Subject: Five demonstration sets, cart with dielectric elastomer wheels

Hello,

We are a start-up working on dielectric elastomer, the rubber film that moves when it is charged. We want our first sets in the hands of university labs this year: five, and about five a year after that. A set is a small two-wheeled cart whose wheels are their own film motors, plus a spare wheel that fits either side. The spare must also run by itself, lying on a table, so that people can watch the film. No wire may trail from cart or spare.

The cart carries our initials, S, I and T, as loose block letters at least 65 mm tall and at most 50 g together. They should be visible from all sides. Whatever holds them must not scrape the floor or tip them out. It runs in dry rooms on smooth, hard floors and must climb 5 mm per metre with its load. The wheels turn at 50 rpm. Each wheel draws 1.4 W at 3.7 V and should run for 20 minutes on a charge.

Without its letters the cart must fit a case insert 220 mm wide and 115 mm long. The whole set should weigh under 500 g. People will pick the cart up by one wheel, and it must survive that.

High voltage worries us. One radio command must stop everything, and two seconds later nothing may be above 60 V. Please follow IEC 60664 for the board's insulation. Our bench lead has a six-way JST SH plug; it charges at 4.2 V and loads programs, and it must reach a finished wheel.

We can pay about €2,500 a set. A small prototype workshop will build them. There is no money for moulds, and the film work must not depend on one person's steady hand.

Regards,
Head of product

## Design

**How little torque there is**

The load case that sizes the motor is the slope. I allow 0.375 kg for the loaded cart. On 5 mm per metre each wheel needs 0.375 × 9.81 × 0.005 × 50 / 2 = 0.46 mN·m at a 50 mm radius. I estimate another 0.15 for rolling and bearings and up to 0.1 for unbalance and run-out, so 0.71 mN·m in all.

The wheel is 100 mm across. A larger one would turn the same torque into less push and soon fill the 115 mm insert. A much smaller one would not hold the 80 mm board that carries its supply.

**A film motor of fourteen working layers**

The film spans the rim and carries four electrode sectors. A charged sector slackens, and the others pull a central hub away from it. The hub runs round an orbit of 1 mm radius and turns a crank. Each sector is on for 0.3 s, so a turn takes 1.2 s, which is 50 rpm or 262 mm/s.

Acrylic tape 0.5 mm thick, stretched 3.5 times both ways, is 0.5 / 3.5² = 0.041 mm thick. At 2.3 kV that is 56 V/µm and about 132 kPa. One layer then gives at best 0.132 × 0.0408 × 21 mm of hub × 1 mm = 0.113 mN·m, and 0.098 on the mean. I estimate that each layer loses 0.035 in being worked.

Two more layers insulate the outside. Twelve working layers would leave 12 × 0.098 − 14 × 0.035 = 0.69, less than the slope asks. Fourteen give 14 × 0.098 − 16 × 0.035 = 0.81, and 1.02 at peak.

**Supply in the wheel, shaft standing still**

The electronics could sit in the cart and feed the film through sliding contacts. Five contacts pressed with 0.1 N at 3 mm radius, with friction of 0.2, would cost 0.3 mN·m, over a third of the torque. The spare could not run alone either. So board, cells and converter turn with the rim, and the shaft is fixed to the cart. No lead twists.

All wheels are alike. Left and right differ only in the order in which their sectors are switched.

**Holding a sticky stack without a craftsman**

Folding the film down over the tread is the simplest edge, but it is skilled handwork on stretched, tacky rubber. Brushed electrodes have the same fault. I have layers and electrodes laser-cut on liners instead; the electrodes are carbon nanotube web.

PET rings and washers, 0.025 mm thick like the electrodes, lie between the layers, so every layer sticks to something stiff at both edges. A turned polycarbonate tyre with a 0.6 mm lip is cemented on while 100 N bear on it. That puts 100 / (π × 96.4) = 0.33 N/mm on the rim. The stack pulls with about 0.24 N/mm, which friction of 0.36 on both faces would hold without any help from the tack.

At the centre, four screws clamp the stack between hub and backing ring. Neither clamp has a stop, so both close on a stack of any thickness.

**A crank, and an axle in 8 mm of depth**

The hub holds a 7 × 11 × 3 ball bearing on a printed eccentric. The journal slides in it, so the motor lifts off with the rim.

The wheel runs on two 3 × 9 × 2.5 bearings, 4.3 mm apart between centres. The board below and the backing ring above leave no room for more. The tyre's middle lies between them, so rolling hardly tilts them. Lifting the cart by one wheel does: box, letters and far wheel give 0.31 N·m, or 306 / 4.3 = 71 N a bearing against a static rating of 189 N. The shaft is hardened 420 stainless steel, and sees about 140 MPa at its flat.

**Spokes that centre the rim and serve as feet**

Eight printed ABS spokes join board and rim. Each has two stops milled in one set-up, one against the carrier's edge at 13 mm radius and one in the rim's register at 43.6 mm. The screws can therefore have clearance, and the rim still runs true. The crowns stand 8.5 mm out, over 5.1 mm transistors and beyond every screw end, so the spare lies on them with its film upward. Screws and nuts here are polycarbonate, because metal would shorten the paths between high-voltage copper.

**An open box that hangs**

A flat deck with a rear skid is the obvious carrier. If the skid took only 5 % of the weight, at friction 0.2, it would cost 0.92 mN·m a wheel: more than the motor has. A clear box hung on the axle needs no third support.

Its floor is 5 mm acrylic and its walls 3 mm, with the axle 32 mm above the bottom. I estimate the loaded centre of mass 7.9 mm under the axle. Mean torque swings it by asin(1.62 / (1.84 × 7.9)) = 6°, peak torque by 8°.

Solid letters would weigh about 175 g and turn the box over. With 0.9 mm skins and ribs they come to about 45 g.

Letters bunched at one end would also tip the box. A 5 mm foam sheet on the floor therefore has an opening for each foot, cut 0.5 mm tight so that it grips. I and T stand upright in it, and S leans on the far wall. The foam weighs 4 g and hides only the lowest 5 mm of the letters.

**Made without moulds**

Even a €3,000 mould would add €600 to each of five sets. Rim, spokes, carrier, hub and eccentric are therefore printed in ABS, and the faces that locate something are then milled. The box is laser-cut, then cemented in shallow rebates. Tyre, shaft and axle mounts are turned. The film's guards, their rings and the letters' foam are cut from sheet.

**High voltage, leads and stopping**

Each wheel has a 5 V to 4 kV proportional converter, four 4.5 kV transistors, a radio controller in a socket and two 80 mAh cells. One cell would last 13 minutes. On the board's spoke side, the high-voltage sockets keep to two opposite quarters, which an insulated lead joins. Along both faces, high-voltage pads and tracks lie 4 mm or more from other pads and tracks, under a conformal coat.

Eight insulated leads run from sleeved plugs to copper tabs on the rim, whose folds and joints are potted. Stop, or a lost radio link, disables the converters. Resistors of 22 MΩ, which are not in the model yet, must then drain each 13 nF sector with a time constant of 0.29 s.

On the open side of the film, only 0.041 mm of soft rubber would lie between a finger and 2.3 kV. A clear polycarbonate guard, 0.75 mm thick, therefore closes that side. It stands on a 5 mm acrylic ring on the tyre's lip, 1.3 mm clear of the hub, and its 14 mm hole opens on hub and bearing only. By calculation a push of 10 N brings it down on the hub and bends it about 3 mm; the film lies 5.6 mm below. A much harder push could press it onto the tacky film. A lifting hand can push that hard, so the guard must become thicker or its ring higher. Guard and ring add 10 g a wheel.

**Assembly and service**

The axle group, hub, motor and board are built separately. The stack is laid in a centring jig, and the guard is glued on last. Board, carrier and spokes are screwed together; the motor drops over them, eight outer screws go in, and the leads are plugged. Solder on the board balances the wheel, since 1 g at 30 mm is already 0.3 mN·m. One set screw from above frees a wheel from the cart. The bench lead's socket faces outward on the spoke side, near the switch.

**Check against the brief**

- Insert, 220 × 115 mm: met, at 195.5 × 100 mm.
- Set under 500 g: open. My tally of the pieces is about 468 g. That leaves 32 g for the potting of three boards and for stiffer guards, stronger bearings and a strap or lid.
- 50 rpm: set by the timer; to be tested under load, as no sensor notices a missed step.
- 5 mm per metre: 6 by calculation, to be tested. The film's loss is an estimate, and the converter may not recharge a sector fast enough, which would cut the mean torque to about 0.73 mN·m. The cart's share of the 32 g for potting would raise the need from 0.71 to 0.74, so recharging must be worked out before release, and a stronger converter fitted if it is too slow. On cloth the cart will not run steadily.
- 3.7 V and 1.4 W: by estimate, to be tested.
- 20 minutes: 160 mAh / 0.38 A = 25 minutes; to be tested.
- Letters: 75 mm or taller against 65, met. About 45 g against 50 by calculation, but skins printed 0.1 mm too thick would add 5 g, so trial prints must be weighed. The walls are clear on all sides, but along the axle the 80 mm boards hide most of the letters, so that view is missed. Would front, rear and above do?
- No scraping or tipping: met by calculation while each letter stands in its own opening. There they nearly balance, and peak torque swings the box by about 9°; its floor touches at 28°. With S and I both against one end wall, 32 g × 31 mm against 188 g × 7.9 mm would give 34°, which is why the foam fixes their places. Its grip is to be tested with the cart on its side.
- Lifting by one wheel: met by calculation. A side push of 16 N on the rim, or 10 N during the lift, would reach the bearings' rating, so rough handling remains a risk, and the letters fall out if the open box is tipped far. Both stay open: the axle needs stronger bearings, or you a lifting rule you can accept, and the letters need a strap or lid.
- Spare wheel: its 3 mm shaft fits the 3.05 mm bore on either side, with its switching order set to suit; met. Running by itself on its spokes is to be tested.
- No trailing wire: met, as each wheel carries its own cells, converter and radio.
- Radio stop, and under 60 V in 2 s: 1.1 s for the film by calculation; film and converter output are to be tested.
- IEC 60664: missed. The transistors' packages allow little more than 4 mm, and 2 kV already asks 7.5 mm of creepage at pollution degree 1. High-voltage pads, tracks and transistors must be potted as solid insulation to IEC 60664-3, and this is to be tested. The lead plugs must still come out, so the creepage at their sockets' mouths remains to be checked.
- Bench lead: met. The six-way JST SH socket has two pins for the 4.2 V charger and four for programs, and can be reached on a finished wheel.
- €2,500: not costed. Identical wheels, printed pieces and the absence of moulds serve it. Parts and hours must be priced before release.
- Film work without one steady hand: liners and jig serve it; a second person must lay a trial stack.

The board lies open, and dust can enter by the guard's hole, so the set must stay clean and dry. Fingers can reach the board too, so no set may go out before it is potted.

The board's potting holds up release. It is not in the model that follows. Its outline has to be worked out, since the spokes pass only 0.9 mm over the transistors and the lead sockets must stay open, and its grams must still go into the sums for slope and set weight.

design.py (build123d, millimetres) builds the pieces and their assembly, and ends with product, the parts list, where each made piece names the folder of its shop programs. Its other words: bodies: what moves as one, the first standing still; joins: how the copies of a body hold; joints: a tree, each at 0 in the pose drawn; loose: taken away before the rest moves; couples: gears, screws, belts and cables; rolls: how it runs on the floor; cables: drawn only; order: each copy with the way it comes from, and how far; show: about six seconds of the product at work; along: threaded on before the wire is fixed; yearly: how many are made in a year; spec: the ratings, loads, sizes and flows of such a product; drives: what moves each axis; tools: tool points with their payload. Part 1 of 2:

FILE: design.py
"""Untethered dielectric elastomer wheel: a cart on two of them, its load, and a third wheel beside it."""
import math

from build123d import *


# A wheel has its own frame: z along the axle, 0 at the rim's spoke edge, the film on top.
WHEEL_R = 50
SPOKES, SECTORS = 8, 4
SPOKE_PITCH, SECTOR_PITCH = 360 / SPOKES, 360 / SECTORS
SECTOR_AT = SPOKE_PITCH / 2  # sectors and lanes both lie between spokes
LEAD_IN = 0.3

# Film: a stack of sixteen layers of 3M VHB 4905 acrylic elastomer tape, each stretched 3.5 times both ways, until it is 41 um thick.
# Fourteen work, each between a live and a return electrode; the first and the last insulate the stack
TAPE_T, STRETCH, WORKING_LAYERS = 0.5, 3.5, 14
LAYERS, LAYER_T = WORKING_LAYERS + 2, TAPE_T / STRETCH ** 2
# Between each layer and the next lie four electrodes, an edge ring and a hub washer, all of one thickness, which they add to the stack's
LEAF_T, LEAVES = 0.025, LAYERS - 1
LAYER_PITCH = LAYER_T + LEAF_T
FILM_T = LAYERS * LAYER_PITCH - LEAF_T
# An electrode is a loose, see-through web of carbon nanotubes. It is cut on a liner instead of brushed on
ELECTRODE_HALF_ANGLE, ELECTRODE_GAP = 27.5, 1
LIVE_ON, RETURN_ON = range(2, LAYERS, 2), range(1, LAYERS, 2)  # the layers that carry them, counted from the rim
ARM_W, EAR_W = 4, 4  # an arm leads each electrode to its ear, live ones left and return ones right

# Rim. Its tread and the register inside its bosses are milled in one set-up.
RIM_R, RIM_W, RIM_WALL = 49.4, 10.2, 2.2
RIM_INNER_R, WHEEL_W = RIM_R - RIM_WALL, RIM_W + FILM_T
OUTER_SCREW_R, BOSS_D, BOSS_DROP, BOSS_BLEND_R = 46.3, 6, 0.4, 2
REGISTER_R, REGISTER_H = 43.6, 2
# No machine folds the stack down over the tread. Each layer, which pulls with 0.015 N/mm, sticks instead between closed rings of PET,
# which bear that pull as hoops, at 1.7 kPa on the bond; and the rim and the tyre's lip clamp all layers and rings
FILM_R, EDGE_RING_W = RIM_R - 0.2, 4.7
EDGE_RING_R = FILM_R - EDGE_RING_W
ELECTRODE_R = EDGE_RING_R - 0.2
# The tyre is a clear seamless hoop, turned true. Its cement sets while 100 N bear on its lip, so that it clamps a stack of any thickness
# with 0.2 MPa: friction alone would then hold the stack's pull of 0.24 N/mm. The lip laps the stack's edge and its contacts
SQUEEZE = 0.04  # of an outer layer under a clamp
TYRE_PLAY, TYRE_LIP_T, TYRE_EDGE_R = 0.04, 0.6, 0.5
TYRE_BORE_R, TYRE_LIP_Z = RIM_R + TYRE_PLAY / 2, WHEEL_W - SQUEEZE
# A clear guard keeps fingers off the film. Its ring, of the same sheet as the box's floor, lifts it over the hub,
# so that its hole, which clears the axle mount, opens on hub and bearing only
GUARD_R, GUARD_T, GUARD_BORE, GUARD_RING_W, GUARD_RING_H = 49, 0.75, 14, 2, 5
GUARD_RING_Z = TYRE_LIP_Z + TYRE_LIP_T

# Tabs of copper tape, a live and a return for each sector, cross the tread and hook round the rim's spoke edge; a tongue lies over its film edge
TAB_W, TAB_T, TAB_SPREAD, TAB_BEND_R, TONGUE_W = 9, 0.1, 34, 0.1, 5
TABS_AT = LIVE_AT, RETURN_AT = SECTOR_AT + TAB_SPREAD, SECTOR_AT - TAB_SPREAD
TAB_INSIDE, TAB_FOLD_Z, TAB_TAIL_Z, TAB_SHOULDER_Z, TONGUE_Z = RIM_INNER_R - 0.25, 1, 4.5, RIM_W - 1, RIM_W - 0.2
SEAT_PLAY = 0.4  # seats sink them under tyre and stack
# Over each tongue the layers have a window, inside the clamp. Seven or eight ears cross it in notches of the rings,
# and soft carbon paste bonds them to the tongue
WINDOW_L, EAR_PLAY = 1, 0.2
NOTCH_R, NOTCH_W = RIM_INNER_R + WINDOW_L, EAR_W + 2 * EAR_PLAY
EAR_R = NOTCH_R - EAR_PLAY
# Clear resin pots the folds, tails, tongues and solder joints of the two tabs between a pair of spokes, from the stack round to the tyre's edge.
# It lies 1.2 mm or more over the copper, and its bond to the outside is 2 mm long or more
LANE_AT, POTTING_W, POTTING_T = SECTOR_AT + SECTOR_PITCH / 2, 32.4, 0.5
POTTING_R = TAB_INSIDE - TAB_T - 1.2

# Spoke: radii of the corners along its outer and its inner face
SPOKE_W, FOOT_T, CROWN_T, SPOKE_RISE, SPOKE_BEND_R = 6, 3, 2.5, 8.5, 1.5
SPOKE_END_R, INNER_SCREW_R, SPOKE_EDGE = 49.3, 10, 0.4
SPOKE_OUTER_FACE = (42.9, 38.5, 16.6, 13.6)
SPOKE_INNER_FACE = (41.9, 37.2, 18, 14.3)
# A lip and a tenon, milled in one set-up, make it a strut between the rim's register and the carrier's edge: eight centre the rim
LIP_H, TENON_H, SLOT_PLAY = 1.6, 3.2, 0.2

# Polycarbonate screws and nuts: ISO 4762 and ISO 4032, M3
SCREW_D, SCREW_PITCH, SCREW_HOLE_D = 3, 0.5, 3.3
CORE_D = SCREW_D - SCREW_PITCH  # the rim's bosses are printed at this size, then tapped M3
HEAD_D, HEAD_H, KEY_AF, KEY_DEPTH = 5.5, 3, 2.5, 1.6
NUT_AF, NUT_H = 5.5, 2.4
OUTER_SCREW_L, INNER_SCREW_L = 10, 12

BOARD_D, BOARD_T, BOARD_HOLE_D = 80, 1.2, 3.2

# Axle: one bore in the carrier holds, from the board up to its lip, a shim, a bearing, a collar and a bearing
# The bearings are open MR93 of 189 N static rating, 4.3 apart: a side push of 16 N on the rim reaches that, lifting the cart by a wheel over a third of it.
SHAFT_D, SHAFT_L, SHAFT_Z, SHAFT_FLAT = 3, 29, BOARD_T + 0.3, 1.1
AXLE_BEARING = (SHAFT_D, 9, 2.5)
COLLAR_D, COLLAR_BORE, COLLAR_H, SHIM_T = 8.9, 7.2, 1.8, 0.2
SHOULDER_D, END_PLAY = 4.2, 0.1  # the shaft's shoulder lies between the inner rings, and is that much shorter than the collar
SHOULDER_H = COLLAR_H - END_PLAY
GRIP = 0.04  # interference of a press fit in plastic
AXLE_SEAT_D, AXLE_SEAT_H = AXLE_BEARING[1] - GRIP, SHIM_T + COLLAR_H + 2 * AXLE_BEARING[2]
LOWER_BEARING_Z = BOARD_T + SHIM_T
COLLAR_Z = LOWER_BEARING_Z + AXLE_BEARING[2]
UPPER_BEARING_Z = COLLAR_Z + COLLAR_H
CARRIER_D, CARRIER_T, CARRIER_H, CARRIER_BOSS_D, CARRIER_LIP_D = 26, 2.5, AXLE_SEAT_H + 0.5, 12.6, 8.4

# Crank: an eccentric in an MR117ZZ bearing in the hub
THROW = 1
CRANK_BEARING, CRANK_BEARING_Z = (7, 11, 3), 12.5
HUB_SEAT_D = CRANK_BEARING[1] - GRIP
ECCENTRIC_D = CRANK_BEARING[0] - 0.02  # a sliding fit: the film keeps the hub on, and the motor lifts off by its rim
ECCENTRIC_FLANGE_D, ECCENTRIC_FLANGE_H = 7.8, 0.8
ECCENTRIC_Z, ECCENTRIC_H, ECCENTRIC_PLAY = CRANK_BEARING_Z - ECCENTRIC_FLANGE_H, 5.8, 0.2
# Round its hole each layer sticks between washers of PET, at 3 kPa, and four screws from below clamp layers and washers between the hub's foot
# and a backing ring with 0.5 MPa. The ring's pilot centres them all, and slides in the hub without a stop, so the screws close on any stack
HUB_Z, HUB_LIP_D, HUB_PLATE_T, HUB_FOOT_INSET = WHEEL_W - SQUEEZE, 10.4, 2.4, 0.4
HUB_H = CRANK_BEARING_Z + CRANK_BEARING[2] - HUB_Z
HUB_POINT, HUB_FLANK = (10.6, 8), 8.8  # a corner of a blunt point, and the middle of a hollow flank
BACKING_T, BACKING_BORE, PILOT_D, PILOT_H = 1.2, 8.4, HUB_LIP_D - 0.06, 2
BACKING_Z = RIM_W + SQUEEZE - BACKING_T
CLAMP_SCREW_D, CLAMP_SCREW_L, CLAMP_SCREW_R = 1.6, 5, 9.2  # thread-forming, one under each point
CLAMP_HOLE_D, CLAMP_CORE_D, CLAMP_CORE_H = 2, 1.25, 3.5
FILM_HOLE_D = 3.7  # a turning screw must not catch the tacky layers
POINTS_AT = [(k + 0.5) * SECTOR_PITCH for k in range(SECTORS)]

# Parts on the film side of the board: x, y of their middles
CONTROLLER_AT, CONTROLLER = (-25, 0), (17.7, 35.7, 3.2)
DIP_ROWS, DIP_PITCH, DIP_PINS, DIP_PIN = 15.24, 2.54, 14, (0.5, 2.6)  # DIP-28, 600 mil
DIP_SOCKET_H, DIP_TAIL = 3, (0.6, 0.5, 0.25)  # the socket's gull-wing tails stand out beside it, in reach of iron and eye
CONVERTER_AT, CONVERTER, CONVERTER_CORNER_R = (28, 0), (11.43, 28.69, 6.35), 4.5
CONVERTER_TAB = (1.6, 1.6, 0.4)
CONVERTER_TABS = [(6.3, -9), (-6.3, -9), (6.3, 9), (-6.3, 9), (-6.3, -5)]  # input -, input +, output, return, control
CELL_AT, CELL, CELL_GUARD_L = (-1, -20.8), (25, 11, 4), 5
SOCKETS_AT = [(16.5, 17, 0), (-5, 24.5, 180)]  # JST ZH, two ways; the mouth looks to -y before the turn
SOCKET, PLUG, PLUG_DEPTH, PLUG_PITCH = (6, 5, 3.7), (4.5, 5.3, 2.6), 3.3, 1.5
# The motor is balanced in itself, and runs the same when it is put on half a turn round. All trim is on the board:
# this lump of solder, and a smaller one under a spoke, balance the wheel to 3 g mm.
TRIM_AT, TRIM = (28, -21.5, 60), (9, 5, 2.5)
# Parts on the spoke side: radius, angle
FET_R, FET_AT = 25.6, 45
FET, FET_TAB_L, FET_LEAD_L, FET_LEAD_PITCH = (13.8, 16, 5.1), 1.2, 4, 10.9  # TO-268HV
FET_ANGLES = [FET_AT + k * SECTOR_PITCH for k in range(SECTORS)]
# High voltage keeps to the quarters at 0 and 180 degrees; the cell has the one at 90, and what a hand works the one at 270.
SECOND_CELL_AT = (33, 90)
FINE_TRIM_AT, FINE_TRIM = (36.6, 270), (7, 4, 2.2)
SWITCH_AT, SWITCH, SWITCH_KNOB = (33.5, 256), (9, 3.6, 3.5), (1.5, 1.5, 2)
SERVICE_AT, SERVICE, SERVICE_MOUTH = (36, 285), (8, 4.3, 2.9), (6.2, 3, 1.8)  # JST SH, six ways, mouth outward: it charges the cells and programs the controller
# Each sector's leads plug into two sleeved sockets, so that the motor comes off without a soldering iron
LEAD_SOCKET, LEAD_PIN, LEAD_SLEEVE = (5, 2.4, 2.4), (1, 3.5), (2.2, 4)
LEAD_SOCKET_X, LIVE_SOCKET_Y, RETURN_SOCKET_Y = 32.5, 5, 11.5
SOCKET_SIDES = [(0, 1), (180, -1), (180, 1), (0, -1)]  # of each transistor: its quarter, and its side of the spoke there
LINK_PAD_X, LINK_R = 21, 16.3  # an insulated lead, not a track, takes the live rail past the board's slots to the other quarter
LEAD_D, LEAD_Z, GAP_R = 0.8, 3.5, 42.7  # FEP-covered leads for 5 kV; the long ones are tacked to the rim's bosses with silicone

# Box of five cemented panels; shallow rebates locate them
BOX_L, BOX_W, BOX_H, PANEL_T, REBATE, BOX_CORNER_R = 98, 112, 54, 3, 0.5, 2
# The box hangs like a pendulum; with its floor of thicker sheet, the loaded box has its centre of mass 7.9 mm under the axle
AXLE_OVER_BOTTOM, FLOOR_T, FLOOR_EDGE_R = 32, 5, 4
BOX_Z = WHEEL_R - AXLE_OVER_BOTTOM
FLOOR_Z, WALL_Z = BOX_Z + FLOOR_T, BOX_Z + FLOOR_T - REBATE
WALL_H, SIDE_L = BOX_Z + BOX_H - WALL_Z, BOX_L - 2 * (PANEL_T - REBATE)
WHEEL_GAP = 22  # from wall to film
WHEEL_Y = BOX_W / 2 + WHEEL_GAP + WHEEL_W
# Axle mount with its ISO 4026 set screw; the two are cemented in line on a rod through both bores
MOUNT_L, MOUNT_D, MOUNT_BORE = WHEEL_GAP + WHEEL_W - ECCENTRIC_Z - ECCENTRIC_H, 12, 3.05
MOUNT_FLANGE_D, MOUNT_FLANGE_T = 19, 2.5
SPIGOT_HOLE_D, SPIGOT_PLAY = 8, 0.3
SET_SCREW_L, SET_SCREW_Z = 5, 9

# The load: three printed blocks
LETTER_H, LETTER_D, STEM_W, BAR_H, I_W, T_W = 75, 30, 14, 13, 33, 58
S_SPINE, S_SLOPE, S_BENDS = 12, 15, [(13.5, 125), (26, 80), (13, 50)]  # from the middle along the stroke: radius, angle
LETTER_WALL, RIB_PITCH = 0.9, 12  # nearly hollow, so that the loaded box still hangs under its axle
LETTER_SEAT_T, LETTER_SEAT_PLAY = 5, 0.5  # a foam sheet on the floor keeps the letters apart, and grips their feet

NEAR_PHASE, FAR_PHASE, LOOSE_PHASE = 54, 239, -21.5
LOOSE_AT, LOOSE_CRANK = (-130, -12), -100
S_X, S_TURN, S_ROLL, I_AT, I_TURN, T_Y, T_GAP = -42, -85, 7, (3, 6.5), -52, -37, 3

UP = (Align.CENTER, Align.CENTER, Align.MIN)


def polar(r, angle):
    return r * math.cos(math.radians(angle)), r * math.sin(math.radians(angle))


def top_edges(part):
    return part.edges().group_by(Axis.Z)[-1]


def bottom_edges(part):
    return part.edges().group_by(Axis.Z)[0]


def circles(part, d):
    return part.edges().filter_by(GeomType.CIRCLE).filter_by(lambda e: abs(e.radius - d / 2) < 1e-4)


def arc_of(width):
    return math.degrees(width / WHEEL_R)


def sector(section, width):
    """A section swept round the axle, so wide on the tread, and centred on +x."""
    with BuildPart() as swept:
        revolve(section.rotate(Axis.Z, -arc_of(width) / 2), Axis.Z, arc_of(width))
    return swept.part


def strip(r0, r1, z0, z1, width):
    """A piece of a ring, so wide on the tread, and centred on +x."""
    with BuildSketch(Plane.XZ) as section:
        with Locations((r0, z0)):
            Rectangle(r1 - r0, z1 - z0, align=Align.MIN)
    return sector(section.sketch, width)


def tab_seat():
    tread = strip(RIM_R - TAB_T, WHEEL_R, 0, RIM_W, TAB_W + SEAT_PLAY)
    spoke_edge = strip(RIM_INNER_R - 1, WHEEL_R, 0, TAB_FOLD_Z + TAB_T, TAB_W + SEAT_PLAY)
    return tread + spoke_edge + strip(RIM_INNER_R - 1, WHEEL_R, TONGUE_Z, RIM_W, TONGUE_W + 2 * SEAT_PLAY)


def make_rim():
    seat = tab_seat()
    with BuildPart() as rim:
        with BuildSketch() as plan:
            Circle(RIM_R)
            Circle(RIM_INNER_R, mode=Mode.SUBTRACT)
            with PolarLocations(OUTER_SCREW_R, SPOKES):
                Circle(BOSS_D / 2)
            fillet([v for v in plan.vertices() if abs(Vector(v).length - RIM_INNER_R) < 1e-4], BOSS_BLEND_R)
        extrude(amount=RIM_W - BOSS_DROP)
        with BuildSketch(Plane.XY.offset(RIM_W)):
            Circle(RIM_R)
            Circle(RIM_INNER_R, mode=Mode.SUBTRACT)
        extrude(amount=-BOSS_DROP)
        with PolarLocations(OUTER_SCREW_R, SPOKES):
            Hole(CORE_D / 2)
        Cylinder(REGISTER_R, REGISTER_H, align=UP, mode=Mode.SUBTRACT)
        for angle in TABS_AT:
            with PolarLocations(0, SECTORS, angle):
                add(seat, mode=Mode.SUBTRACT)
    return rim.part


def window():
    """Over the tongue of a tab on +x."""
    with BuildSketch() as slot:
        with Locations((NOTCH_R - WINDOW_L / 2, 0)):
            SlotOverall(NOTCH_W, WINDOW_L, rotation=90)
    return slot.sketch


def make_film():
    """One layer of the stack."""
    slot = window()
    with BuildPart() as layer:
        with BuildSketch():
            Circle(FILM_R)
            for angle in TABS_AT:
                with PolarLocations(0, SECTORS, angle):
                    add(slot, mode=Mode.SUBTRACT)
        extrude(amount=LAYER_T)
        Hole(HUB_LIP_D / 2)
        with PolarLocations(CLAMP_SCREW_R, SECTORS, LANE_AT):
            Hole(FILM_HOLE_D / 2)
    return layer.part


def make_edge_ring():
    with BuildPart() as ring:
        with BuildSketch():
            Circle(FILM_R)
            Circle(EDGE_RING_R, mode=Mode.SUBTRACT)
            for angle in TABS_AT:
                with PolarLocations(NOTCH_R, SECTORS, angle):
                    RectangleRounded(2 * EDGE_RING_W, NOTCH_W, 0.5, align=(Align.MAX, Align.CENTER), mode=Mode.SUBTRACT)
        extrude(amount=LEAF_T)
    return ring.part


def make_tyre():
    top = TYRE_LIP_Z + TYRE_LIP_T
    with BuildPart() as hoop:
        Cylinder(WHEEL_R, top, align=UP)
        fillet(top_edges(hoop), TYRE_EDGE_R)
        Cylinder(TYRE_BORE_R, TYRE_LIP_Z, align=UP, mode=Mode.SUBTRACT)
        chamfer(circles(hoop, 2 * TYRE_BORE_R).sort_by(Axis.Z)[0], LEAD_IN)
        Cylinder(EDGE_RING_R, top, align=UP, mode=Mode.SUBTRACT)
    return hoop.part


def make_guard_ring():
    with BuildPart() as ring:
        Cylinder(GUARD_R, GUARD_RING_H, align=UP)
        Hole(GUARD_R - GUARD_RING_W)
    return ring.part


def make_guard():
    with BuildPart() as guard:
        Cylinder(GUARD_R, GUARD_T, align=UP)
        Hole(GUARD_BORE / 2)
    return guard.part


def make_electrode():
    """A sector on +x, with its arm and its ear to the left; turned over, it is a return electrode."""
    x, y = HUB_POINT[0] + ELECTRODE_GAP, HUB_POINT[1] - ELECTRODE_GAP
    with BuildPart() as web:
        with BuildSketch():
            with BuildLine():
                flank = ThreePointArc((x, y), (HUB_FLANK + ELECTRODE_GAP, 0), (x, -y))
                edge = CenterArc((0, 0), ELECTRODE_R, -ELECTRODE_HALF_ANGLE, ELECTRODE_HALF_ANGLE + TAB_SPREAD)
                arm = CenterArc((0, 0), ELECTRODE_R - ARM_W, ELECTRODE_HALF_ANGLE, TAB_SPREAD - ELECTRODE_HALF_ANGLE)
                Line(flank @ 1, edge @ 0)
                Line(edge @ 1, arm @ 1)
                Line(arm @ 0, flank @ 0)
            make_face()
            with PolarLocations(EAR_R, 1, TAB_SPREAD):
                RectangleRounded(EAR_R - ELECTRODE_R + ARM_W, EAR_W, 0.5, align=(Align.MAX, Align.CENTER))
        extrude(amount=LEAF_T)
    return web.part


def tab_section():
    """Over the rim's film edge, down the tread, round the spoke edge, and up inside for the lead."""
    with BuildSketch(Plane.XZ) as section:
        for grow, mode in ((TAB_T, Mode.ADD), (0, Mode.SUBTRACT)):
            with BuildSketch(mode=Mode.PRIVATE) as hook:
                left, right, low, high = TAB_INSIDE - grow, RIM_R - TAB_T + grow, TAB_FOLD_Z + TAB_T - grow, TONGUE_Z + grow
                Polygon((left, low), (right, low), (right, high), (RIM_INNER_R, high), (RIM_INNER_R, TAB_TAIL_Z), (left, TAB_TAIL_Z), align=None)
                fillet([v for v in hook.vertices() if v.X > right - 1e-4 or v.Y < low + 1e-4], TAB_BEND_R + grow)
            add(hook.sketch, mode=mode)
    return section.sketch


def tab_outline():
    """Seen from outside the tread: the tape, and its tongue."""
    with BuildSketch(Plane.YZ) as outline:
        Rectangle(TAB_W, TAB_SHOULDER_Z, align=(Align.CENTER, Align.MIN))
        Rectangle(TONGUE_W, 2 * RIM_W, align=(Align.CENTER, Align.MIN))
    return outline.sketch


def make_tab():
    curved, outline = sector(tab_section(), 2 * TAB_W), tab_outline()
    with BuildPart() as tape:
        add(curved)
        extrude(outline, amount=WHEEL_R, mode=Mode.INTERSECT)
    return tape.part


def make_spoke():
    start, under = INNER_SCREW_R - SPOKE_W / 2, CROWN_T - SPOKE_RISE
    outer = list(zip(SPOKE_OUTER_FACE, (-FOOT_T, -SPOKE_RISE, -SPOKE_RISE, -FOOT_T)))
    inner = list(zip(SPOKE_INNER_FACE, (0, under, under, 0)))
    with BuildPart() as spoke:
        with BuildSketch(Plane.XZ) as side:
            Polygon((start, 0), (start, -FOOT_T), *outer[::-1], (SPOKE_END_R, -FOOT_T), (SPOKE_END_R, 0), *inner, align=None)
            fillet(side.vertices().filter_by(lambda v: start < v.X < SPOKE_END_R and v.Y < -FOOT_T - 1), SPOKE_BEND_R)
            for r0, r1, height in ((CARRIER_D / 2, SPOKE_INNER_FACE[-1], TENON_H), (SPOKE_INNER_FACE[0], REGISTER_R, LIP_H)):
                with Locations((r0, 0)):
                    Rectangle(r1 - r0, height, align=Align.MIN)
            chamfer(side.vertices().filter_by(lambda v: v.Y > 1), LEAD_IN)
        extrude(amount=SPOKE_W / 2, both=True)
        chamfer(spoke.edges().filter_by(Axis.Z).group_by(Axis.X)[0], SPOKE_W / 4)
        flanks = spoke.edges().filter_by(lambda e: abs(abs(e.center().Y) - SPOKE_W / 2) < 1e-4)
        chamfer(flanks.filter_by(lambda e: e.center().Z < -FOOT_T + 1e-4 and e.center().X < SPOKE_END_R - 1), SPOKE_EDGE)
        with Locations((INNER_SCREW_R, 0), (OUTER_SCREW_R, 0)):
            Hole(SCREW_HOLE_D / 2)
    return spoke.part


def make_carrier():
    with BuildPart() as carrier:
        Cylinder(CARRIER_D / 2, CARRIER_T, align=UP)
        Cylinder(CARRIER_BOSS_D / 2, CARRIER_H, align=UP)
        fillet(circles(carrier, CARRIER_BOSS_D).sort_by(Axis.Z)[0], 0.8)
        Cylinder(CARRIER_LIP_D / 2, CARRIER_H, align=UP, mode=Mode.SUBTRACT)
        Cylinder(AXLE_SEAT_D / 2, AXLE_SEAT_H, align=UP, mode=Mode.SUBTRACT)
        chamfer(circles(carrier, AXLE_SEAT_D).sort_by(Axis.Z)[0], LEAD_IN)
        with PolarLocations(INNER_SCREW_R, SPOKES):
            Hole(SCREW_HOLE_D / 2)
    return carrier.part


def hub_outline(inset=0):
    x, y = HUB_POINT
    with BuildSketch() as outline:
        with BuildLine():
            for k in range(SECTORS):
                turn = lambda *p: Vector(p).rotate(Axis.Z, k * SECTOR_PITCH)
                ThreePointArc(turn(x, -y), turn(HUB_FLANK, 0), turn(x, y))
                Line(turn(x, y), turn(y, x))
        make_face()
        fillet(outline.vertices(), 0.8)
        if inset:
            offset(amount=-inset)
    return outline.sketch


def make_hub():
    plate, foot, lip = hub_outline(), hub_outline(HUB_FOOT_INSET), HUB_H - CRANK_BEARING[2]
    with BuildPart() as hub:
        extrude(foot, amount=HUB_H)
        with BuildSketch(Plane.XY.offset(HUB_H)):
            add(plate)
        extrude(amount=-HUB_PLATE_T)
        Cylinder(HUB_LIP_D / 2, HUB_H, align=UP, mode=Mode.SUBTRACT)
        with Locations((0, 0, lip)):
            Cylinder(HUB_SEAT_D / 2, HUB_H, align=UP, mode=Mode.SUBTRACT)
        chamfer(top_edges(hub) + circles(hub, HUB_LIP_D).sort_by(Axis.Z)[:1], LEAD_IN)
        with PolarLocations(CLAMP_SCREW_R, SECTORS, POINTS_AT[0]):
            Cylinder(CLAMP_CORE_D / 2, CLAMP_CORE_H, align=UP, mode=Mode.SUBTRACT)
    return hub.part


def make_hub_washer():
    foot = hub_outline(HUB_FOOT_INSET)
    with BuildPart() as washer:
        extrude(foot, amount=LEAF_T)
        Hole(HUB_LIP_D / 2)
        with PolarLocations(CLAMP_SCREW_R, SECTORS, POINTS_AT[0]):
            Hole(CLAMP_HOLE_D / 2)
    return washer.part


def make_backing_ring():
    foot = hub_outline(HUB_FOOT_INSET)
    with BuildPart() as ring:
        extrude(foot, amount=BACKING_T)
        Cylinder(PILOT_D / 2, BACKING_T + PILOT_H, align=UP)
        chamfer(top_edges(ring), LEAD_IN)
        Hole(BACKING_BORE / 2)
        with PolarLocations(CLAMP_SCREW_R, SECTORS, POINTS_AT[0]):
            Hole(CLAMP_HOLE_D / 2)
    return ring.part


def make_eccentric():
    """About the shaft; the throw points to +x, and the flat of the hole lies on the thin side."""
    with BuildPart() as eccentric:
        with Locations((THROW, 0)):
            Cylinder(ECCENTRIC_FLANGE_D / 2, ECCENTRIC_FLANGE_H, align=UP)
            Cylinder(ECCENTRIC_D / 2, ECCENTRIC_H, align=UP)
        chamfer(top_edges(eccentric), LEAD_IN)
        with BuildSketch():
            Circle((SHAFT_D + ECCENTRIC_PLAY) / 2)
            with Locations((-SHAFT_FLAT - ECCENTRIC_PLAY / 2, 0)):
                Rectangle(SHAFT_D, SHAFT_D, align=(Align.MAX, Align.CENTER), mode=Mode.SUBTRACT)
        extrude(amount=ECCENTRIC_H, mode=Mode.SUBTRACT)
    return eccentric.part


def make_shaft():
    with BuildPart() as shaft:
        Cylinder(SHAFT_D / 2, SHAFT_L, align=UP)
        chamfer(circles(shaft, SHAFT_D), LEAD_IN)
        with Locations((0, 0, COLLAR_Z - SHAFT_Z)):
            Cylinder(SHOULDER_D / 2, SHOULDER_H, align=UP)
        with Locations((-SHAFT_FLAT, 0, ECCENTRIC_Z - SHAFT_Z)):  # drives the eccentric, seats the set screw
            Box(SHAFT_D, SHAFT_D, SHAFT_L, align=(Align.MAX, Align.CENTER, Align.MIN), mode=Mode.SUBTRACT)
    return shaft.part


def spacer(height):
    """A ring that bears on the outer rings of the axle's bearings only."""
    with BuildPart() as ring:
        Cylinder(COLLAR_D / 2, height, align=UP)
        Hole(COLLAR_BORE / 2)
    return ring.part


def make_collar():
    return spacer(COLLAR_H)


def make_shim():
    return spacer(SHIM_T)


def tenon_slot():
    """The board's slot for the tenon of the spoke on +x."""
    r0, r1 = CARRIER_D / 2, SPOKE_INNER_FACE[-1]
    with BuildSketch() as slot:
        with Locations(((r0 + r1) / 2, 0)):
            RectangleRounded(r1 - r0 + 2 * SLOT_PLAY, SPOKE_W + 3 * SLOT_PLAY, 0.5)
    return slot.sketch


def make_board():
    slot = tenon_slot()
    with BuildPart() as board:
        with BuildSketch():
            Circle(BOARD_D / 2)
            with PolarLocations(0, SPOKES):
                add(slot, mode=Mode.SUBTRACT)
        extrude(amount=BOARD_T)
        with PolarLocations(INNER_SCREW_R, SPOKES):
            Hole(BOARD_HOLE_D / 2)
    return board.part


def make_floor():
    with BuildPart() as floor:
        Box(BOX_L, BOX_W, FLOOR_T - REBATE, align=UP)
        fillet(bottom_edges(floor), FLOOR_EDGE_R)
        Box(BOX_L - 2 * PANEL_T, BOX_W - 2 * PANEL_T, FLOOR_T, align=UP)
        with BuildSketch():
            RectangleRounded(BOX_L, BOX_W, BOX_CORNER_R)
        extrude(amount=FLOOR_T, mode=Mode.INTERSECT)
    return floor.part


def make_end_panel():
    """Lying on its outer face, with x along the axle and +y up."""
    with BuildPart() as panel:
        Box(BOX_W, WALL_H, PANEL_T - REBATE, align=UP)
        fillet(bottom_edges(panel).sort_by(Axis.Y)[1:], BOX_CORNER_R)
        with Locations((0, 0, BOX_CORNER_R)):
            Box(BOX_W - 2 * PANEL_T, WALL_H, PANEL_T - BOX_CORNER_R, align=UP)
    return panel.part


def make_side_panel():
    """Lying on its outer face, about the axle."""
    with BuildPart() as panel:
        with Locations((0, WALL_Z + WALL_H / 2 - WHEEL_R)):
            Box(SIDE_L, WALL_H, PANEL_T, align=UP)
        fillet(bottom_edges(panel).sort_by(Axis.Y)[-1], BOX_CORNER_R)
        Hole(SPIGOT_HOLE_D / 2)
    return panel.part


def make_axle_mount():
    """From the wall's outer face toward the wheel; the set screw comes in from +y."""
    with BuildPart() as mount:
        Cylinder(MOUNT_FLANGE_D / 2, MOUNT_FLANGE_T, align=UP)
        Cylinder(MOUNT_D / 2, MOUNT_L, align=UP)
        with Locations((0, 0, -PANEL_T)):
            Cylinder((SPIGOT_HOLE_D - SPIGOT_PLAY) / 2, PANEL_T, align=UP)
        Hole(MOUNT_BORE / 2)
        chamfer(top_edges(mount) + circles(mount, SPIGOT_HOLE_D - SPIGOT_PLAY).sort_by(Axis.Z)[:1], LEAD_IN)
        with Locations(Pos(0, 0, SET_SCREW_Z) * Rot(-90, 0, 0)):
            Cylinder(SCREW_D / 2, MOUNT_D, align=UP, mode=Mode.SUBTRACT)
    return mount.part


def block(outline, *strokes):
    """A letter: a closed skin, with ribs across each stroke that carry its face."""
    with BuildPart() as letter:
        extrude(outline, amount=-LETTER_D)
        with BuildSketch(Plane.XY.offset(-LETTER_WALL)):
            add(outline)
            offset(amount=-LETTER_WALL, kind=Kind.INTERSECTION)
            for stroke in strokes:
                cells = round(stroke.length / RIB_PITCH)
                with Locations(*[Pos(stroke @ (k / cells)) * Rot(0, 0, stroke.tangent_angle_at(k / cells)) for k in range(1, cells)]):
                    Rectangle(LETTER_WALL, BAR_H, mode=Mode.SUBTRACT)
        extrude(amount=2 * LETTER_WALL - LETTER_D, mode=Mode.SUBTRACT)
    return letter.part


def make_letter_s():
    with BuildSketch() as outline:
        with BuildLine() as middle:
            for heading in (-S_SLOPE, 180 - S_SLOPE):
                stroke = PolarLine((0, 0), S_SPINE, heading)
                for radius, angle in S_BENDS:
                    stroke = JernArc(stroke @ 1, stroke % 1, radius, -angle)
        trace(line_width=STEM_W)
    return block(outline.sketch, middle.wire())


def barred_letter(width, *heights):
    with BuildSketch() as outline:
        Rectangle(STEM_W, LETTER_H, align=(Align.CENTER, Align.MIN))
        with Locations(*[(0, y) for y in heights]):
            Rectangle(width, BAR_H)
    stem = Line((0, LETTER_WALL / 2), (0, LETTER_H - LETTER_WALL / 2))
    return block(outline.sketch, stem, *[Line((-width / 2, y), (width / 2, y)) for y in heights])


def make_letter_i():
    return barred_letter(I_W, BAR_H / 2, LETTER_H - BAR_H / 2)


def make_letter_t():
    return barred_letter(T_W, LETTER_H - BAR_H / 2)


# Bought parts

RING_T, SHIELD_DEPTH, RACE_DEPTH = 0.4, 0.2, 0.3


def inner_ring(bore, outside, width):
    with BuildPart() as ring:
        Cylinder(bore / 2 + RING_T, width, align=UP)
        with Locations((0, 0, width / 2)):
            Cylinder(bore / 2 + RING_T + RACE_DEPTH, width / 2)
        Hole(bore / 2)
    return ring.part


def outer_ring(bore, outside, width):
    with BuildPart() as ring:
        Cylinder(outside / 2, width, align=UP)
        with Locations((0, 0, 0), (0, 0, width - SHIELD_DEPTH)):
            Cylinder(outside / 2 - RING_T, SHIELD_DEPTH, align=UP, mode=Mode.SUBTRACT)
        Hole(bore / 2 + RING_T + 0.05)
        with Locations((0, 0, width / 2)):
            Cylinder(bore / 2 + RING_T + RACE_DEPTH + 0.05, width / 2 + 0.05, mode=Mode.SUBTRACT)
    return ring.part


def make_axle_bearing_inner():
    return inner_ring(*AXLE_BEARING)


def make_axle_bearing_outer():
    return outer_ring(*AXLE_BEARING)


def make_crank_bearing_inner():
    return inner_ring(*CRANK_BEARING)


def make_crank_bearing_outer():
    return outer_ring(*CRANK_BEARING)


def cap_screw(length):
    with BuildPart() as screw:
        Cylinder(HEAD_D / 2, HEAD_H, align=UP)
        with Locations((0, 0, -length)):
            Cylinder(SCREW_D / 2, length, align=UP)
        chamfer(top_edges(screw) + bottom_edges(screw), LEAD_IN)
        with BuildSketch(Plane.XY.offset(HEAD_H)):
            RegularPolygon(KEY_AF / 2, 6, major_radius=False)
        extrude(amount=-KEY_DEPTH, mode=Mode.SUBTRACT)
    return screw.part


def make_outer_screw():
    return cap_screw(OUTER_SCREW_L)


def make_inner_screw():
    return cap_screw(INNER_SCREW_L)


def make_nut():
    with BuildPart() as nut:
        Cylinder(NUT_AF / math.sqrt(3) + 0.01, NUT_H, align=UP)
        chamfer(top_edges(nut) + bottom_edges(nut), 0.4)
        with BuildSketch():
            RegularPolygon(NUT_AF / 2, 6, major_radius=False)
        extrude(amount=NUT_H, mode=Mode.INTERSECT)
        Hole(SCREW_D / 2)
    return nut.part


def make_set_screw():
    with BuildPart() as screw:
        with Locations((0, 0, -SET_SCREW_L)):
            Cylinder(SCREW_D / 2, SET_SCREW_L, align=UP)
        chamfer(bottom_edges(screw), 0.5)
        with BuildSketch():
            RegularPolygon(0.75, 6, major_radius=False)
        extrude(amount=-2, mode=Mode.SUBTRACT)
    return screw.part


def dip_pins():
    return GridLocations(DIP_ROWS, DIP_PITCH, 2, DIP_PINS)


def make_controller():
    """On its socket's top face."""
    with BuildPart() as module:
        Box(*CONTROLLER, align=UP)
        with Locations((0, 0, CONTROLLER[2])), dip_pins():
            Box(0.8, 0.8, 0.5, align=UP)
        with Locations((0, 0, -DIP_PIN[1])), dip_pins():
            Cylinder((DIP_PIN[0] + GRIP) / 2, DIP_PIN[1], align=UP)
    return module.part


def make_controller_socket():
    width, length, _ = CONTROLLER
    with BuildPart() as socket:
        Box(width, length, DIP_SOCKET_H, align=UP)
        Box(DIP_ROWS - DIP_PITCH, length - 2 * DIP_PITCH, DIP_SOCKET_H, align=UP, mode=Mode.SUBTRACT)
        with GridLocations(width + DIP_TAIL[0], DIP_PITCH, 2, DIP_PINS):
            Box(*DIP_TAIL, align=UP)
        with Locations((0, 0, DIP_SOCKET_H)), dip_pins():
            Hole(DIP_PIN[0] / 2, DIP_PIN[1] + 0.1)
    return socket.part


def make_converter():
    with BuildPart() as module:
        with BuildSketch():
            RectangleRounded(*CONVERTER[:2], CONVERTER_CORNER_R)
        extrude(amount=CONVERTER[2])
        fillet(top_edges(module), 0.5)
        with Locations(*CONVERTER_TABS):
            Box(*CONVERTER_TAB, align=UP)
    return module.part


def make_cell():
    """The pouch, with its taped protection board at +x."""
    length, width, height = CELL
    with BuildPart() as cell:
        with Locations((-CELL_GUARD_L / 2, 0)):
            Box(length - CELL_GUARD_L, width, height, align=UP)
        fillet(top_edges(cell), 1)
        with Locations(((length - CELL_GUARD_L) / 2, 0)):
            Box(CELL_GUARD_L, width - 1, height - 1, align=UP)
    return cell.part


def make_cell_socket():
    with BuildPart() as socket:
        Box(*SOCKET, align=UP)
        with Locations((0, (PLUG_DEPTH - SOCKET[1]) / 2, SOCKET[2] / 2)):
            Box(PLUG[0], PLUG_DEPTH, PLUG[2], mode=Mode.SUBTRACT)
            with Locations((0, 0, PLUG[2] / 2)):
                Box(1, PLUG_DEPTH, 0.6, mode=Mode.SUBTRACT)  # keyway
    return socket.part


def make_cell_plug():
    """In its socket's frame."""
    with BuildPart() as plug:
        with Locations((0, PLUG_DEPTH - (SOCKET[1] + PLUG[1]) / 2, SOCKET[2] / 2)):
            Box(PLUG[0] + GRIP, *PLUG[1:])
            with Locations((0, 0, PLUG[2] / 2)):
                Box(1, PLUG[1], 0.6)  # key
    return plug.part


def make_service_socket():
    with BuildPart() as socket:
        Box(*SERVICE, align=UP)
        with Locations((0, (SERVICE_MOUTH[1] - SERVICE[1]) / 2, SERVICE[2] / 2)):
            Box(*SERVICE_MOUTH, mode=Mode.SUBTRACT)
            with Locations((0, 0, -SERVICE_MOUTH[2] / 4)):
                Box(SERVICE_MOUTH[0] + 0.8, SERVICE_MOUTH[1], SERVICE_MOUTH[2] / 3, mode=Mode.SUBTRACT)  # keyways
    return socket.part


def make_lead_socket():
    """Its mouth looks to +x."""
    with BuildPart() as socket:
        Box(*LEAD_SOCKET, align=UP)
        with BuildSketch(Plane.YZ.offset(LEAD_SOCKET[0] / 2)):
            with Locations((0, LEAD_SOCKET[2] / 2)):
                Circle(LEAD_PIN[0] / 2)
        extrude(amount=-LEAD_PIN[1] - 0.5, mode=Mode.SUBTRACT)
    return socket.part


def make_lead_plug():
    """In its socket's frame."""
    mouth = Plane((LEAD_SOCKET[0] / 2, 0, LEAD_SOCKET[2] / 2), (0, 1, 0), (1, 0, 0))
    with BuildPart() as plug:
        for d, length in (LEAD_SLEEVE, (LEAD_PIN[0] + GRIP, -LEAD_PIN[1])):
            with BuildSketch(mouth):
                Circle(d / 2)
            extrude(amount=length)
    return plug.part


def make_carbon_bridge():
    """It has room for an ear on every layer, so that it suits a live and a return tab"""
    slot = window()
    with BuildPart() as paste:
        with BuildSketch(Plane.XY.offset(TONGUE_Z + TAB_T)):
            add(slot)
        extrude(amount=TYRE_LIP_Z - TONGUE_Z - TAB_T)
        with Locations(*[(EAR_R, 0, RIM_W + LAYER_T + k * LAYER_PITCH) for k in range(LEAVES)]):
            Box(WINDOW_L, EAR_W, LEAF_T, align=(Align.MAX, Align.CENTER, Align.MIN), mode=Mode.SUBTRACT)
    return paste.part


def make_tab_potting():
    """About the middle of its lane, on +x."""
    resin = strip(POTTING_R, WHEEL_R - 0.1, -POTTING_T, 0, POTTING_W) + strip(POTTING_R, RIM_R, 0, TAB_TAIL_Z, POTTING_W)
    resin += strip(POTTING_R, RIM_INNER_R, TAB_TAIL_Z, RIM_W, POTTING_W)
    rim, tab = make_rim().rotate(Axis.Z, -LANE_AT), make_tab()
    with BuildPart() as potting:
        add(resin)
        add(rim, mode=Mode.SUBTRACT)
        for angle in (LIVE_AT - LANE_AT, LANE_AT - LIVE_AT):
            add(tab.rotate(Axis.Z, angle), mode=Mode.SUBTRACT)
            with Locations(Rot(0, 0, angle) * Pos(TAB_INSIDE - TAB_T / 2, 0, LEAD_Z) * Rot(0, -90, 0)):
                Cylinder(LEAD_D / 2, RIM_WALL, align=UP, mode=Mode.SUBTRACT)
    return potting.part


def make_transistor():
    """The drain's tab at -x; at +x the gate toward -y and the source toward +y."""
    with BuildPart() as fet:
        Box(*FET, align=UP)
        chamfer(top_edges(fet), 0.4)
        with Locations((-(FET[0] + FET_TAB_L) / 2, 0)):
            Box(FET_TAB_L, FET[1] - 2.5, 1.5, align=UP)
        with BuildSketch(Plane.XZ.offset(-FET_LEAD_PITCH / 2), Plane.XZ.offset(FET_LEAD_PITCH / 2)):
            with Locations((FET[0] / 2, 0)):
                Polygon((0, 2.9), (0, 2.4), (1.4, 2.4), (2.2, 0), (FET_LEAD_L, 0), (FET_LEAD_L, 0.5), (2.6, 0.5), (1.8, 2.9), align=None)
        extrude(amount=0.6, both=True)
    return fet.part


def make_switch():
    with BuildPart() as switch:
        Box(*SWITCH, align=UP)
        with Locations((1, 0, SWITCH[2])):
            Box(*SWITCH_KNOB, align=UP)
    return switch.part


def make_letter_seat():
    """Foam, about the middle of the box's floor. It is cut 0.5 mm tight, and drawn as the letters' feet push it aside."""
    letter = make_letter_s()
    turned_back = Rot(0, 0, -S_TURN) * leaning_on_far_wall(letter)
    foot = split(turned_back * letter, Plane.XY.offset(FLOOR_Z + LETTER_SEAT_T), Keep.BOTTOM).bounding_box()
    middle = foot.center()
    openings = [
        (Rot(0, 0, S_TURN) * Pos(middle.X, middle.Y), foot.size.X, foot.size.Y),
        (Pos(*I_AT) * Rot(0, 0, I_TURN) * Pos(0, LETTER_D / 2), I_W, LETTER_D),
        (Pos(T_X, T_Y) * Rot(0, 0, -90) * Pos(0, LETTER_D / 2), STEM_W, LETTER_D),
    ]
    with BuildPart() as seat:
        with BuildSketch():
            Rectangle(BOX_L - 2 * (PANEL_T + LETTER_SEAT_PLAY), BOX_W - 2 * (PANEL_T + LETTER_SEAT_PLAY))
            for place, width, depth in openings:
                with Locations(place):
                    Rectangle(width - GRIP, depth - GRIP, mode=Mode.SUBTRACT)
        extrude(amount=LETTER_SEAT_T)
    return seat.part


def solder_lump(length, width, height):
    with BuildPart() as lump:
        with BuildSketch():
            SlotOverall(length, width)
        extrude(amount=height)
        fillet(top_edges(lump), width / 2 - 0.5)
    return lump.part


def make_trim_weight():
    return solder_lump(*TRIM)


def make_fine_trim_weight():
    return solder_lump(*FINE_TRIM)


def make_clamp_screw():
    with BuildPart() as screw:
        Cylinder(1.5, 1.3, align=UP)
        fillet(top_edges(screw), 0.5)
        with Locations((0, 0, -CLAMP_SCREW_L)):
            Cylinder(CLAMP_SCREW_D / 2, CLAMP_SCREW_L, align=UP)
        chamfer(bottom_edges(screw), 0.5)
        with BuildSketch(Plane.XY.offset(1.3)):
            Rectangle(1.6, 0.4)
            Rectangle(0.4, 1.6)
        extrude(amount=-0.8, mode=Mode.SUBTRACT)
    return screw.part


# Places. Each list holds the near, the far and the loose wheel.
BASES = [
    Plane((0, -WHEEL_Y, WHEEL_R), (-1, 0, 0), (0, 1, 0)).location,
    Plane((0, WHEEL_Y, WHEEL_R), (1, 0, 0), (0, -1, 0)).location,
    Pos(*LOOSE_AT, SPOKE_RISE),
]
PHASES, CRANKS = (NEAR_PHASE, FAR_PHASE, LOOSE_PHASE), (-90, -90, LOOSE_CRANK)
WHEELS = [base * Rot(0, 0, phase) for base, phase in zip(BASES, PHASES)]
AXLES = [base * Rot(0, 0, crank) for base, crank in zip(BASES, CRANKS)]
HUBS = [base * Pos(*polar(THROW, crank)) * Rot(0, 0, phase + SECTOR_AT) for base, phase, crank in zip(BASES, PHASES, CRANKS)]
WALLS = [base * Pos(0, 0, WHEEL_W + WHEEL_GAP) for base in BASES[:2]]
MOUNTS = [wall * Rot(0, 180, 0) for wall in WALLS]
FLIP = Rot(180, 0, 0)


def around(count, start=0):
    return [wheel * Rot(0, 0, start + k * 360 / count) for wheel in WHEELS for k in range(count)]


def on_layers(places, numbers=range(1, LAYERS)):
    """On the top face of these layers."""
    return [place * Pos(0, 0, RIM_W + number * LAYER_PITCH - LEAF_T) for place in places for number in numbers]


def in_sectors(numbers):
    return [place * Rot(0, 0, SECTOR_AT + k * SECTOR_PITCH) for place in on_layers(WHEELS, numbers) for k in range(SECTORS)]


def at_tabs():
    return [wheel * Rot(0, 0, angle + k * SECTOR_PITCH) for wheel in WHEELS for angle in TABS_AT for k in range(SECTORS)]


def on_top(x, y, turn=0):
    return Pos(x, y, BOARD_T) * Rot(0, 0, turn)


def underneath(r, angle, turn=0):
    return Pos(*polar(r, angle)) * Rot(0, 0, angle + turn) * FLIP


def standing(x, y, turn):
    """A letter upright on the box's floor."""
    return Pos(x, y, FLOOR_Z) * Rot(0, 0, turn) * Rot(90, 0, 0)


def leaning_on_far_wall(letter):
    turn = Rot(0, 0, S_TURN) * Rot(90, 0, 0) * Rot(0, 0, S_ROLL)
    on_floor = Pos(S_X, 0, FLOOR_Z - (turn * letter).bounding_box().min.Z) * turn
    in_box = split(on_floor * letter, Plane.XY.offset(BOX_Z + BOX_H), Keep.BOTTOM)
    return Pos(0, BOX_W / 2 - PANEL_T - in_box.bounding_box().max.Y, 0) * on_floor

CELLS = [on_top(*CELL_AT), underneath(*SECOND_CELL_AT, 90)]
LEAD_SOCKETS = [Rot(0, 0, quarter) * Pos(LEAD_SOCKET_X, side * y) * FLIP for y in (LIVE_SOCKET_Y, RETURN_SOCKET_Y) for quarter, side in SOCKET_SIDES]
T_X = BOX_L / 2 - PANEL_T - T_GAP - LETTER_D  # the gap leaves foam between its foot and the wall

if __name__ == "__main__":
    rim, tyre, tab, bridge, potting = make_rim(), make_tyre(), make_tab(), make_carbon_bridge(), make_tab_potting()
    film, electrode, edge_ring, hub_washer = make_film(), make_electrode(), make_edge_ring(), make_hub_washer()
    backing_ring, clamp_screw, shim = make_backing_ring(), make_clamp_screw(), make_shim()
    guard_ring, guard = make_guard_ring(), make_guard()
    service_socket, lead_socket, lead_plug = make_service_socket(), make_lead_socket(), make_lead_plug()
    spoke, carrier, hub, eccentric, shaft, collar = make_spoke(), make_carrier(), make_hub(), make_eccentric(), make_shaft(), make_collar()
    outer_screw, inner_screw, nut, set_screw = make_outer_screw(), make_inner_screw(), make_nut(), make_set_screw()
    axle_inner, axle_outer = make_axle_bearing_inner(), make_axle_bearing_outer()
    crank_inner, crank_outer = make_crank_bearing_inner(), make_crank_bearing_outer()
    board, controller, converter, transistor, cell = make_board(), make_controller(), make_converter(), make_transistor(), make_cell()
    socket, plug, switch, trim_weight = make_cell_socket(), make_cell_plug(), make_switch(), make_trim_weight()
    end_panel, side_panel, mount = make_end_panel(), make_side_panel(), make_axle_mount()
    controller_socket, fine_trim_weight, letter_s = make_controller_socket(), make_fine_trim_weight(), make_letter_s()
    bearing_zs = (LOWER_BEARING_Z, UPPER_BEARING_Z)
    assembly = Compound(children=[
        Pos(0, 0, BOX_Z) * make_floor(),  # Floor-1
        *[Plane((s * BOX_L / 2, 0, WALL_Z + WALL_H / 2), (0, -s, 0), (-s, 0, 0)).location * end_panel for s in (-1, 1)],  # End panel
        *[wall * side_panel for wall in WALLS],  # Side panel
        *[place * mount for place in MOUNTS],  # Axle mount
        *[place * Pos(0, SHAFT_FLAT + SET_SCREW_L, SET_SCREW_Z) * Rot(-90, 0, 0) * set_screw for place in MOUNTS],  # Set screw
        *[wheel * rim for wheel in WHEELS],  # Rim
        *[wheel * Pos(0, 0, RIM_W + k * LAYER_PITCH) * film for wheel in WHEELS for k in range(LAYERS)],  # Film
        *[place * electrode for place in in_sectors(LIVE_ON)],  # Live electrode
        *[place * Pos(0, 0, LEAF_T) * FLIP * electrode for place in in_sectors(RETURN_ON)],  # Return electrode
        *[place * edge_ring for place in on_layers(WHEELS)],  # Edge ring
        *[place * hub_washer for place in on_layers(HUBS)],  # Hub washer
        *[wheel * tyre for wheel in WHEELS],  # Tyre
        *[wheel * Pos(0, 0, GUARD_RING_Z) * guard_ring for wheel in WHEELS],  # Guard ring
        *[wheel * Pos(0, 0, GUARD_RING_Z + GUARD_RING_H) * guard for wheel in WHEELS],  # Guard
        *[place * tab for place in around(SECTORS, LIVE_AT)],  # Live tab
        *[place * tab for place in around(SECTORS, RETURN_AT)],  # Return tab
        *[place * bridge for place in at_tabs()],  # Carbon bridge
        *[place * potting for place in around(SECTORS, LANE_AT)],  # Tab potting
        *[place * spoke for place in around(SPOKES)],  # Spoke
        *[place * Pos(OUTER_SCREW_R, 0, -FOOT_T) * FLIP * outer_screw for place in around(SPOKES)],  # Outer screw
        *[place * Pos(INNER_SCREW_R, 0, BOARD_T + CARRIER_T) * inner_screw for place in around(SPOKES)],  # Inner screw
        *[place * Pos(INNER_SCREW_R, 0, -FOOT_T) * FLIP * nut for place in around(SPOKES)],  # Nut
        *[wheel * on_top(0, 0) * carrier for wheel in WHEELS],  # Carrier
        *[wheel * Pos(0, 0, z) * axle_outer for wheel in WHEELS for z in bearing_zs],  # Axle bearing outer
        *[axle * Pos(0, 0, z) * axle_inner for axle in AXLES for z in bearing_zs],  # Axle bearing inner
        *[axle * Pos(0, 0, SHAFT_Z) * shaft for axle in AXLES],  # Shaft
        *[wheel * Pos(0, 0, COLLAR_Z) * collar for wheel in WHEELS],  # Collar
        *[wheel * on_top(0, 0) * shim for wheel in WHEELS],  # Shim
        *[axle * Pos(0, 0, ECCENTRIC_Z) * eccentric for axle in AXLES],  # Eccentric
        *[axle * Pos(THROW, 0, CRANK_BEARING_Z) * crank_inner for axle in AXLES],  # Crank bearing inner
        *[place * Pos(0, 0, CRANK_BEARING_Z) * crank_outer for place in HUBS],  # Crank bearing outer
        *[place * Pos(0, 0, HUB_Z) * hub for place in HUBS],  # Hub
        *[place * Pos(0, 0, BACKING_Z) * backing_ring for place in HUBS],  # Backing ring
        *[place * Pos(*polar(CLAMP_SCREW_R, angle), BACKING_Z) * FLIP * clamp_screw for place in HUBS for angle in POINTS_AT],  # Clamp screw
        *[wheel * board for wheel in WHEELS],  # Board
        *[wheel * on_top(*CONTROLLER_AT) * controller_socket for wheel in WHEELS],  # Controller socket
        *[wheel * on_top(*CONTROLLER_AT) * Pos(0, 0, DIP_SOCKET_H) * controller for wheel in WHEELS],  # Controller
        *[wheel * on_top(*CONVERTER_AT) * converter for wheel in WHEELS],  # Converter
        *[place * underneath(FET_R, 0) * transistor for place in around(SECTORS, FET_AT)],  # Transistor
        *[wheel * place * cell for wheel in WHEELS for place in CELLS],  # Cell
        *[wheel * on_top(*at) * socket for wheel in WHEELS for at in SOCKETS_AT],  # Cell socket
        *[wheel * on_top(*at) * plug for wheel in WHEELS for at in SOCKETS_AT],  # Cell plug
        *[wheel * underneath(*SERVICE_AT, -90) * service_socket for wheel in WHEELS],  # Service socket
        *[wheel * place * lead_socket for wheel in WHEELS for place in LEAD_SOCKETS],  # Lead socket
        *[wheel * place * lead_plug for wheel in WHEELS for place in LEAD_SOCKETS],  # Lead plug
        *[wheel * underneath(*SWITCH_AT) * switch for wheel in WHEELS],  # Switch
        *[wheel * on_top(*TRIM_AT) * trim_weight for wheel in WHEELS],  # Trim weight
        *[wheel * underneath(*FINE_TRIM_AT, 90) * fine_trim_weight for wheel in WHEELS],  # Fine trim weight
        Pos(0, 0, FLOOR_Z) * make_letter_seat(),  # Letter seat-1
        leaning_on_far_wall(letter_s) * letter_s,  # Letter S-1
        standing(*I_AT, I_TURN) * make_letter_i(),  # Letter I-1
        standing(T_X, T_Y, -90) * make_letter_t(),  # Letter T-1
    ])


# The product's tables

SIDES = ("near", "far", "loose")
PER_WHEEL = {
    **dict.fromkeys(["Rim", "Tyre", "Guard ring", "Guard", "Carrier", "Collar", "Shim", "Shaft", "Eccentric", "Crank bearing inner", "Crank bearing outer", "Hub", "Backing ring"], 1),
    **dict.fromkeys(["Board", "Controller socket", "Controller", "Converter", "Switch", "Service socket", "Trim weight", "Fine trim weight"], 1),
    **dict.fromkeys(["Axle bearing outer", "Axle bearing inner", "Cell", "Cell socket", "Cell plug"], 2),
    **dict.fromkeys(["Live tab", "Return tab", "Tab potting", "Clamp screw", "Transistor"], SECTORS),
    **dict.fromkeys(["Carbon bridge", "Lead socket", "Lead plug"], 2 * SECTORS),
    **dict.fromkeys(["Spoke", "Outer screw", "Inner screw", "Nut"], SPOKES),
    "Film": LAYERS, "Edge ring": LEAVES, "Hub washer": LEAVES, "Live electrode": SECTORS * len(LIVE_ON), "Return electrode": SECTORS * len(RETURN_ON),
}
ON_AXLE = ["Shaft", "Eccentric", "Axle bearing inner", "Crank bearing inner"]
ON_HUB = ["Hub", "Hub washer", "Backing ring", "Clamp screw", "Crank bearing outer"]
ON_WHEEL = [name for name in PER_WHEEL if name not in ON_AXLE + ON_HUB]


def copies(w, *names):
    """The copies of these pieces in wheel w."""
    return [f"{name}-{w * PER_WHEEL[name] + k + 1}" for name in names for k in range(PER_WHEEL[name])]


def one(w, name, k=0):
    return copies(w, name)[k]


def point(place, *xyz):
    return [round(v, 3) for v in (place * Pos(*xyz)).position]


def way(place, *xyz):
    return [round(v, 4) for v in ((place * Pos(*xyz)).position - place.position).normalized()]


def electrodes_on(w, number):
    """The four electrodes on this layer, each with the bridge that its ear meets."""
    name, numbers, first = ("Live electrode", LIVE_ON, 0) if number in LIVE_ON else ("Return electrode", RETURN_ON, SECTORS)
    return {one(w, name, numbers.index(number) * SECTORS + k): one(w, "Carbon bridge", first + k) for k in range(SECTORS)}


def wheel_joins(w):
    each = lambda many, single, how: [[copy, one(w, single), how] for copy in copies(w, *many)]
    pairs = lambda a, b, how: [[p, q, how] for p, q in zip(copies(w, *a), copies(w, *b))]
    return [
        *each(["Live tab", "Return tab", "Tyre", "Tab potting"], "Rim", "glue"),
        *each(["Tab potting"], "Tyre", "glue"),
        *pairs(["Carbon bridge"], ["Live tab", "Return tab"], "glue"),
        *pairs(["Guard ring", "Guard"], ["Tyre", "Guard ring"], "glue"),
        # The film is an adhesive: each layer holds what lies under and over it by its own tack.
        *pairs(["Film"], ["Rim", "Edge ring"], "glue"),
        *pairs(["Edge ring", "Tyre"], ["Film"], "glue"),
        *[[electrode, other, "glue"] for number in range(1, LAYERS) for electrode, bridge in electrodes_on(w, number).items()
          for other in (one(w, "Film", number - 1), bridge)],
        *each(["Controller socket", "Converter", "Transistor", "Cell socket", "Service socket", "Lead socket", "Switch", "Trim weight", "Fine trim weight"], "Board", "solder"),
        *each(["Cell"], "Board", "glue"),  # foam tape that peels off
        *pairs(["Controller", "Cell plug", "Lead plug"], ["Controller socket", "Cell socket", "Lead socket"], "press"),  # held by their contacts' friction
        *each(["Axle bearing outer"], "Carrier", "press"),
        *each(["Eccentric"], "Shaft", "glue"),
        *each(["Crank bearing outer"], "Hub", "press"),
    ]
